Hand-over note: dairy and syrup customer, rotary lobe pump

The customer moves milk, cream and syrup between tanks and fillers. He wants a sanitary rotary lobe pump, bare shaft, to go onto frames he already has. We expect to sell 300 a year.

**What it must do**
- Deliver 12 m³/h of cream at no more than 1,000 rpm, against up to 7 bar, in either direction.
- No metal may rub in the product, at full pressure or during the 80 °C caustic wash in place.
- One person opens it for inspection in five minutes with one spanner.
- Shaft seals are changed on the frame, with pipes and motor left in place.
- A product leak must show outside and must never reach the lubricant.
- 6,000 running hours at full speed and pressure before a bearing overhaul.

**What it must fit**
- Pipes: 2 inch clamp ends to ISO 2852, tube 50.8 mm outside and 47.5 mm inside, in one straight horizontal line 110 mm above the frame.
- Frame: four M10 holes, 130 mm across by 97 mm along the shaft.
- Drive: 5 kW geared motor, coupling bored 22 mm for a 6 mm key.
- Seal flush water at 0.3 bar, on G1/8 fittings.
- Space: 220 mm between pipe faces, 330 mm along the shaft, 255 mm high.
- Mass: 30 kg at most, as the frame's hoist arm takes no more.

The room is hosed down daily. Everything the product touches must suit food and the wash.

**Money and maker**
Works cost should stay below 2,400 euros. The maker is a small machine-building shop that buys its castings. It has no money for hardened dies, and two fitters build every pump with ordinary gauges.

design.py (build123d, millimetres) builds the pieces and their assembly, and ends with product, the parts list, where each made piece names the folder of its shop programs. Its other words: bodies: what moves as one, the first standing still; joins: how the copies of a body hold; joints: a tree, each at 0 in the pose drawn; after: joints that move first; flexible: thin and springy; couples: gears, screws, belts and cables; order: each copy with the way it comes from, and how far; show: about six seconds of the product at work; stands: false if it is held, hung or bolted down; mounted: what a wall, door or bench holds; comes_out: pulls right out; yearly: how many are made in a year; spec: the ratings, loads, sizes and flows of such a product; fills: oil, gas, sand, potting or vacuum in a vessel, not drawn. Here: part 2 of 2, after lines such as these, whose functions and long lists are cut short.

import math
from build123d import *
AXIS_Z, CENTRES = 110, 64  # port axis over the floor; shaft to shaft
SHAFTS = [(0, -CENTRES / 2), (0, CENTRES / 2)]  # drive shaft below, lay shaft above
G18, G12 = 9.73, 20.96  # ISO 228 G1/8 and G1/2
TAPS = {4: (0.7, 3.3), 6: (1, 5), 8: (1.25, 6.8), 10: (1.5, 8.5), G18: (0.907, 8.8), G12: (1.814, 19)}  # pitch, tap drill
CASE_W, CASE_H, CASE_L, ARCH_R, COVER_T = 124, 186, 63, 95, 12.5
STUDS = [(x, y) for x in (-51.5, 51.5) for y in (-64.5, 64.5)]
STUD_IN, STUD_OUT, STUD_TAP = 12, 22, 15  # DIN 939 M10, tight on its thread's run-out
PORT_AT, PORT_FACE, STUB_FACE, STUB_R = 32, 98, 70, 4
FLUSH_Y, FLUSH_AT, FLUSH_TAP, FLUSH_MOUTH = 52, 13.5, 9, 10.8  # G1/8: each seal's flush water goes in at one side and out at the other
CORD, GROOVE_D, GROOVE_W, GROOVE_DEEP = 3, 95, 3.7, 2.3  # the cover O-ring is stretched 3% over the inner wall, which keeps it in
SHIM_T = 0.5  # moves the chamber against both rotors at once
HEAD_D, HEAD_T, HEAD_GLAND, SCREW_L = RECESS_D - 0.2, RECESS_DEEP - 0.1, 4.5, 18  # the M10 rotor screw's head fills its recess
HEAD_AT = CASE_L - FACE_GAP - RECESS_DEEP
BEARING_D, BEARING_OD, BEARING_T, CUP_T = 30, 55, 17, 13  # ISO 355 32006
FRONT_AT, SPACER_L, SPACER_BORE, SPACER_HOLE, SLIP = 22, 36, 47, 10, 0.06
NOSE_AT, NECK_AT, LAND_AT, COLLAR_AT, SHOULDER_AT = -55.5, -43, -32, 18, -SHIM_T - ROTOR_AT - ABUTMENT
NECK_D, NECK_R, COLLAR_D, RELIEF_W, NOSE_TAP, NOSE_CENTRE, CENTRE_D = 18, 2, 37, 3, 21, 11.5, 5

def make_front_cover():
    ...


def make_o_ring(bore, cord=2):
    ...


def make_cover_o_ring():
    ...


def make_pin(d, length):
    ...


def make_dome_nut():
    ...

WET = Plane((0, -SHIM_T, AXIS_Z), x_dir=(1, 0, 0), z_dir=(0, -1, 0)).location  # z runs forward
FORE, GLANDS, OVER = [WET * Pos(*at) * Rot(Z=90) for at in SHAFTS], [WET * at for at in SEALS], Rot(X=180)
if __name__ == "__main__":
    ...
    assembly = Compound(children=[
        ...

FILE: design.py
        *[at * Pos(Z=HEAD_AT + HEAD_GLAND) * make_o_ring(26.5) for at in FORE],  # Rotor screw O-ring
        WET * Pos(Z=CASE_L - GROOVE_DEEP / 2) * make_cover_o_ring(),  # Cover O-ring-1
        *[WET * Pos(x, y, CASE_L - STUD_IN) * make_pin(10, STUD_IN + STUD_OUT) for x, y in STUDS],  # Stud
        WET * Pos(Z=CASE_L) * make_front_cover(),  # Front cover-1
        *[WET * Pos(x, y, CASE_L + COVER_T) * Rot(Z=30) * make_dome_nut() for x, y in STUDS],  # Dome nut
    ])


def copies(name, count):
    return [f"{name}-{k + 1}" for k in range(count)]


def made(folder, material, finish):
    return {"folder": folder, "material": material, "finish": finish}


def bought(name, material, finish, grams):
    return {"bought": name, "material": material, "finish": finish, "grams": grams}


def threads(*spans):
    return {"threads": [{"male": male, "d": d, "pitch": pitch, "from": [0, 0, z0], "to": [0, 0, z1]} for male, d, pitch, z0, z1 in spans]}


def put(way, travel, *names):
    return {"put": list(names), "from": way, "travel": travel}


def group(name, first, *steps):
    return {"group": name, "steps": [{"put": [first]}, *steps]}


FRONT, REAR, LEFT, RIGHT, ABOVE, BELOW = [0, -1, 0], [0, 1, 0], [-1, 0, 0], [1, 0, 0], [0, 0, 1], [0, 0, -1]
LINES, KEYS = {1: "Drive shaft-1", 2: "Lay shaft-1"}, {1: "Gear key-1", 2: "Sleeve key-1"}
ON_EACH_SHAFT = ("Rotor", "Rotor screw", "Rotor screw O-ring", "Turning seal face", "Turning face cup", "Cone spacer", "Bearing nut")
NOSE_THREAD, PLUG_THREAD = (False, 10, 1.5, NOSE_AT, NOSE_AT + NOSE_TAP), (True, G12, TAPS[G12][0], -11, 0)
COVER_OFF = 150  # how far the cover is drawn off for inspection
NUTS_OFF = dict.fromkeys(copies("nut", 4), 360 * COVER_OFF / TAPS[10][0])
STAINLESS = {"material": "stainless steel 316", "finish": "stainless steel"}

product = {
    "name": "Sanitary rotary lobe pump",
    "yearly": 300,
    "pieces": {
        "Gearbox": made("gearbox", "cast iron", "cast stainless steel"),  # matt grey electroless nickel
        "Rear cover": made("rear_cover", "cast iron", "cast stainless steel"),  # matt grey electroless nickel
        "Foot": made("foot", "stainless steel 304", "cast stainless steel"),
        # the castings in 304 and 316L are poured as CF-8 and CF-3M
        "Rotor case": made("rotor_case", "stainless steel 316L", "stainless steel")
        | {"threads": [{"male": False, "d": 10, "pitch": 1.5, "from": [x, y, CASE_L], "to": [x, y, CASE_L - STUD_TAP]} for x, y in STUDS]},
        "Front cover": made("front_cover", "stainless steel 316L", "stainless steel"),
        "Ferrule": made("ferrule", "stainless steel 316L", "polished stainless steel"),
        "Rotor": made("rotor", "stainless steel 316L", "polished stainless steel"),
        "Rotor screw": made("rotor_screw", "stainless steel 17-4PH", "polished stainless steel") | threads((True, 10, 1.5, -SCREW_L, -RELIEF_W)),
        "Drive shaft": made("drive_shaft", "stainless steel 17-4PH", "stainless steel") | threads(NOSE_THREAD),
        "Lay shaft": made("lay_shaft", "stainless steel 17-4PH", "stainless steel") | threads(NOSE_THREAD),
        "Drive gear": made("drive_gear", "alloy steel 42CrMo4", "steel"),
        "Lay gear": made("lay_gear", "alloy steel 42CrMo4", "steel"),
        "Timing sleeve": made("timing_sleeve", "steel C45", "steel"),
        "Clamp ring": made("clamp_ring", "steel C45", "steel"),
        "Cup spacer": made("cup_spacer", "steel C45", "steel"),
        "Cone spacer": made("cone_spacer", "steel C45", "steel"),
        "Bearing retainer": made("bearing_retainer", "stainless steel 304", "stainless steel"),
        "Setting ring": made("setting_ring", "steel C45", "steel"),
        "Seal housing": made("seal_housing", "stainless steel 316L", "stainless steel"),
        "Shim": made("shim", "stainless steel 304", "stainless steel"),
        "Gasket": made("gasket", "rubber NBR", "black rubber"),
        "Bearing cup": bought("taper roller bearing 32006, 30 x 55 x 17", "bearing steel 100Cr6", "ground steel", 56),
        "Bearing cone": bought("taper roller bearing 32006, 30 x 55 x 17", "bearing steel 100Cr6", "ground steel", 114),
        "Bearing nut": bought("precision lock nut M30 x 1.5, 45 x 12, radial screws", "alloy steel 42CrMo4", "blackened steel", 78) | threads((False, 30, 1.5, 0, 12)),
        "Drive gear nut": bought("precision lock nut M25 x 1.5, 38 x 12, radial screws", "alloy steel 42CrMo4", "blackened steel", 57) | threads((False, 25, 1.5, 0, 12)),
        "Lay gear nut": bought("precision lock nut M20 x 1, 32 x 10, radial screws", "alloy steel 42CrMo4", "blackened steel", 36) | threads((False, 20, 1, 0, 10)),
        "Gear key": bought("parallel key DIN6885 A 8 x 7 x 20, steel C45", "steel C45", "bright steel", 8),
        "Sleeve key": bought("parallel key DIN6885 A 6 x 6 x 20, steel C45", "steel C45", "bright steel", 5),
        "Drive key": bought("parallel key DIN6885 A 6 x 6 x 32, stainless", "stainless steel 304", "stainless steel", 9),
        "Front lip seal": bought("rotary shaft seal 30 x 47 x 7, type A, nbr", "rubber NBR", "black rubber", 16),
        "Rear lip seal": bought("rotary shaft seal 22 x 35 x 7, type A, nbr", "rubber NBR", "black rubber", 9),
        "Flush lip seal": bought("rotary shaft seal 30 x 40 x 5, type A, nbr, stainless spring", "rubber NBR", "black rubber", 6),
        "Turning seal face": bought("mechanical seal, rotating face 31 x 39.4", "tungsten carbide", "ground steel", 30),  # lapped carbide
        "Standing seal face": bought("mechanical seal, stationary face 31 x 39.4", "graphite", "black plastic", 6),  # lapped carbon
        # the rubbers that touch the product are HNBR, which is hydrogenated NBR: it stands both fat and caustic
        "Turning face cup": bought("mechanical seal, cup gasket 35 x 39.4, HNBR, food grade", "rubber NBR", "black rubber", 0.8),
        "Standing face ring": bought("mechanical seal, profile ring 35 x 39.4 x 3.5, HNBR, food grade", "rubber NBR", "black rubber", 1.1),
        "Wave spring": bought("crest-to-crest wave spring 35 x 31 x 0.45, stainless, 6 high when free, 65 N", "stainless spring steel 301", "stainless steel", 1.4) | {"flexible": True},
        "Cover O-ring": bought("O-ring 128 x 3, HNBR, food grade", "rubber NBR", "black rubber", 3.5),
        "Rotor screw O-ring": bought("O-ring 26.5 x 2, HNBR, food grade", "rubber NBR", "black rubber", 0.3),
        "Retainer O-ring": {"bought": "ORING 51.5x2", "material": "rubber NBR"},
        "Seal pin": {"bought": "ISO2338 2x6"} | STAINLESS,
        "Rotor pin": {"bought": "ISO2338 2x6"} | STAINLESS,
        "Dowel": {"bought": "ISO2338 8x20"} | STAINLESS,
        "Rear dowel": {"bought": "ISO2338 4x16"} | STAINLESS,
        "Stud": bought("stud DIN 939 M10 x 22, stainless A4", "stainless steel 316", "stainless steel", 18)
        | threads((True, 10, 1.5, 0, STUD_IN), (True, 10, 1.5, STUD_IN + 7, STUD_IN + STUD_OUT)),
        "Dome nut": {"bought": "DIN1587 M10"} | STAINLESS | {"finish": "polished stainless steel"},
        "Case screw": {"bought": "ISO4762 M6x70"} | STAINLESS,
        "Retainer screw": {"bought": "ISO4762 M6x16"} | STAINLESS,
        "Clamp screw": {"bought": "ISO4762 M4x16"},
        "Rear washer": {"bought": "ISO7089 M6"} | STAINLESS,
        "Rear bolt": {"bought": "ISO4017 M6x18"} | STAINLESS,
        "Foot bolt": {"bought": "ISO4017 M8x18"} | STAINLESS,
        "Lifting eye": bought("eye bolt JIS B 1168 M8, 80 kg, stainless A2", "stainless steel 304", "polished stainless steel", 30) | threads((True, 8, 1.25, -13, 0)),
        "Breather": bought("oil filler and breather cap G1/2", "PA6", "#b4601e plastic", 12) | threads(PLUG_THREAD),
        "Oil plug": bought("hexagon collar plug G1/2, stainless", "stainless steel 304", "polished stainless steel", 55) | threads(PLUG_THREAD),
        "Sight glass": bought("oil sight glass G1/2, clear polyamide", "PA12", "clear", 5) | threads(PLUG_THREAD),
        "Sealing ring": bought("flat sealing ring DIN 7603 21 x 26 x 1.5, soft iron, for G 1/2", "mild steel S235", "blackened steel", 2),
        "Sight glass washer": bought("flat rubber washer 21 x 26 x 1.5, nbr, for G 1/2", "rubber NBR", "black rubber", 0.3),
        "Hole cap": bought("push-in cap for an M8 hole, head 15.5", "LDPE", "#9b1519 plastic", 0.4),
    },
    "bodies": {
        "frame": ["Gearbox-1"],
        "drive": [f"{name}-1" for name in (*ON_EACH_SHAFT, "Drive shaft", "Drive gear", "Drive gear nut", "Gear key", "Drive key")] + copies("Bearing cone", 2) + copies("Rotor pin", 2),
        "lay": [f"{name}-2" for name in ON_EACH_SHAFT] + copies("Clamp screw", 6)
        + ["Lay shaft-1", "Timing sleeve-1", "Lay gear-1", "Clamp ring-1", "Lay gear nut-1", "Sleeve key-1", "Bearing cone-3", "Bearing cone-4", "Rotor pin-3", "Rotor pin-4"],
        "cover": ["Front cover-1"],
        **{nut: [f"Dome {nut}"] for nut in NUTS_OFF},
    },
    "joins": [
        *[[name, "Rotor case-1", "weld"] for name in copies("Ferrule", 2)],  # TIG butt welds, polished flush
        *[[f"Bearing cone-{2 * k - 1}", line, "press"] for k, line in LINES.items()],
        *[[f"Front lip seal-{k}", f"Bearing retainer-{k}", "press"] for k in LINES],
        *[[name, "Gearbox-1", "press"] for name in copies("Dowel", 2) + copies("Rear dowel", 2) + copies("Hole cap", 4)],
        *[[name, "Rotor case-1", "press"] for name in copies("Seal housing", 2)],
        *[[f"Flush lip seal-{k}", f"Seal housing-{k}", "press"] for k in LINES],
        *[[f"{pin}-{2 * k - n}", f"{seat}-{k}", "press"] for pin, seat in (("Seal pin", "Seal housing"), ("Rotor pin", "Rotor")) for k in LINES for n in (0, 1)],
        *[[KEYS[k], line, "press"] for k, line in LINES.items()],
        ["Rear lip seal-1", "Rear cover-1", "press"],
        ["Drive key-1", "Drive shaft-1", "press"],
    ],
    "joints": [
        *[{"name": name, "type": "hinge", "on": "frame", "moves": name, "at": [0, FRONT_AT + BEARING_T, AXIS_Z + y], "axis": REAR} for name, (_, y) in zip(("drive", "lay"), SHAFTS)],
        # the nuts leave their studs after 7 turns and the cover after 22 mm; a hand carries them on from there
        *[{"name": nut, "type": "screw", "on": "frame", "moves": nut, "at": [x, -CASE_L - COVER_T, AXIS_Z + y], "axis": FRONT, "pitch": TAPS[10][0], "range": [0, NUTS_OFF[nut]], "comes_out": True}
          for nut, (x, y) in zip(NUTS_OFF, STUDS)],
        {"name": "cover", "type": "slide", "on": "frame", "moves": "cover", "at": [0, -CASE_L, AXIS_Z], "axis": FRONT, "range": [0, COVER_OFF], "after": NUTS_OFF, "comes_out": True},
    ],
    "couples": [{"follows": "lay", "drive": "drive", "ratio": -1, "between": ["Lay gear-1", "Drive gear-1"]}],
    "order": [
        *[group(f"housing {k}", f"Seal housing-{k}", put(FRONT, 20, f"Wave spring-{k}"), put([0, 0, s], 10, f"Seal pin-{2 * k - 1}"), put([0, 0, -s], 10, f"Seal pin-{2 * k}"),
                put(REAR, 20, f"Flush lip seal-{k}")) for k, s in ((1, 1), (2, -1))],  # pins flush with the outside
        group("case", "Rotor case-1", put(LEFT, 30, "Ferrule-1"), put(RIGHT, 30, "Ferrule-2"), *[put(REAR, 20, f"@housing {k}") for k in LINES]),  # holes toward the ducts
        {"put": ["Gearbox-1"]}, put(FRONT, 100, *copies("Setting ring", 2)),  # each ring stays with the shaft that it was ground for
        *[step for k, line in LINES.items() for step in (
            group(f"shaft {k}", line,
                  put(REAR, 190, f"Bearing cone-{2 * k - 1}", f"Bearing cup-{2 * k - 1}"), put(REAR, 170, f"Cone spacer-{k}", f"Cup spacer-{k}"),
                  put(REAR, 140, f"Bearing cone-{2 * k}", f"Bearing cup-{2 * k}"), put(REAR, 120, f"Bearing nut-{k}"), put(ABOVE, 30, KEYS[k])),  # nut 60 N m; the cone spacer is ground after a trial build, and the rolling torque proves the preload
            put(FRONT, 220, f"@shaft {k}"),
            group(f"retainer {k}", f"Bearing retainer-{k}", put(REAR, 30, f"Front lip seal-{k}"), put(REAR, 30, f"Retainer O-ring-{k}")),
            put(FRONT, 90, f"@retainer {k}"))],  # lip seals go on over a fitting sleeve
        put(FRONT, 90, *copies("Retainer screw", 8)),  # 2 N m, with threadlocker
        put(REAR, 110, "Drive gear-1"), put(REAR, 80, "Drive gear nut-1"),
        put(REAR, 110, "Timing sleeve-1"), put(REAR, 80, "Lay gear nut-1"),
        put(REAR, 100, "Lay gear-1"), put(REAR, 80, "Clamp ring-1"), put(REAR, 90, *copies("Clamp screw", 6)),
        # the clamp screws get threadlocker and 2.7 N m only when the rotors are on and timed
        put(FRONT, 80, *copies("Dowel", 2)), put(FRONT, 70, *copies("Shim", 2)),
        put(FRONT, 70, "@case"), put(FRONT, 90, *copies("Case screw", 4)), put(FRONT, 30, *copies("Stud", 4)),  # with threadlocker
        *[step for k in LINES for step in (
            group(f"seal {k}", f"Standing seal face-{k}", put(REAR, 20, f"Standing face ring-{k}")), put(FRONT, 100, f"@seal {k}"))],
        *[step for k in LINES for step in (
            group(f"rotor {k}", f"Rotor-{k}", put(REAR, 20, f"Rotor pin-{2 * k - 1}", f"Rotor pin-{2 * k}"), put(REAR, 20, f"Turning face cup-{k}"), put(REAR, 20, f"Turning seal face-{k}")),
            put(FRONT, 80, f"@rotor {k}"),
            group(f"screw {k}", f"Rotor screw-{k}", put(FRONT, 20, f"Rotor screw O-ring-{k}")), put(FRONT, 70, f"@screw {k}"))],  # 30 N m
        put(REAR, 60, *copies("Rear dowel", 2)), put(REAR, 60, "Gasket-1"),
        group("rear cover", "Rear cover-1", put(FRONT, 20, "Rear lip seal-1")), put(REAR, 60, "@rear cover"), put(REAR, 60, *copies("Rear washer", 6)), put(REAR, 70, *copies("Rear bolt", 6)),  # 2.5 N m, with threadlocker
        put(ABOVE, 20, "Drive key-1"),
        put(FRONT, 40, "Cover O-ring-1"), put(FRONT, 40, "Front cover-1"), put(FRONT, 30, *copies("Dome nut", 4)),
        put(LEFT, 30, "Sealing ring-1"), put(LEFT, 30, "Oil plug-1"),
        put(BELOW, 30, "Sealing ring-2"), put(BELOW, 30, "Oil plug-2"),
        put(RIGHT, 30, "Sight glass washer-1"), put(RIGHT, 30, "Sight glass-1"),
        *[step for k, s in ((1, -1), (2, 1)) for step in (
            put([s, 0, -1], 40, f"Foot-{k}"),
            {"put": [f"Foot bolt-{2 * k - 1}", f"Foot bolt-{2 * k}"], "path": [[12.4 * s, 0, -12.4], [50 * s, 0, 0]]},
            put([s, 0, 1], 30, f"Hole cap-{2 * k - 1}", f"Hole cap-{2 * k}"))],
        put(ABOVE, 30, "Lifting eye-1"), put(ABOVE, 30, "Breather-1"),
    ],
    "show": [
        {"move": {"drive": 720}, "seconds": 2, "steady": True}, {"move": NUTS_OFF, "seconds": 0.7},
        {"move": {"cover": COVER_OFF}, "seconds": 0.7}, {"move": {"drive": 1080}, "seconds": 3.5, "steady": True}],
    "fills": [{"in": "Gearbox-1", "of": "mineral oil", "litres": 0.29}],
    "stands": False,
    "mounted": copies("Foot", 2),
    "spec": {
        "size": [196, 296, 228],
        "grams": 26000,
        "mates": [["Drive shaft-1", "keyed shaft 22"], ["Rotor case-1", "G1/8 port"], ["Ferrule-1", "ISO 2852 clamp 2 inch"], ["Ferrule-2", "ISO 2852 clamp 2 inch"]],
        # the motor, its coupling guard, the flush water and the line's two relief valves are the installer's; each rotor takes half of the torque
        "work": [{"drive": "drive", "by": "motor", "out": "lay", "travel": 360, "newtons": 16000, "rated": 40000}],
        "loads": [{"joint": "drive", "newton_metres": 40}, {"in": "Rotor case-1", "bar": 8},
                  *[{"on": name, "newtons": 3400, "way": RIGHT} for name in copies("Rotor", 2)]],
        "flows": [{"of": "milk", "bar": 8, "in": [PORT_FACE - 3, -PORT_AT, AXIS_Z], "out": [3 - PORT_FACE, -PORT_AT, AXIS_Z]},  # reverses with the shaft
                  *[{"of": "water", "bar": 0.3, "in": [CASE_W / 2 - 2, -SHIM_T - FLUSH_AT, z], "out": [2 - CASE_W / 2, -SHIM_T - FLUSH_AT, z]} for z in (AXIS_Z - FLUSH_Y, AXIS_Z + FLUSH_Y)]],
    },
}
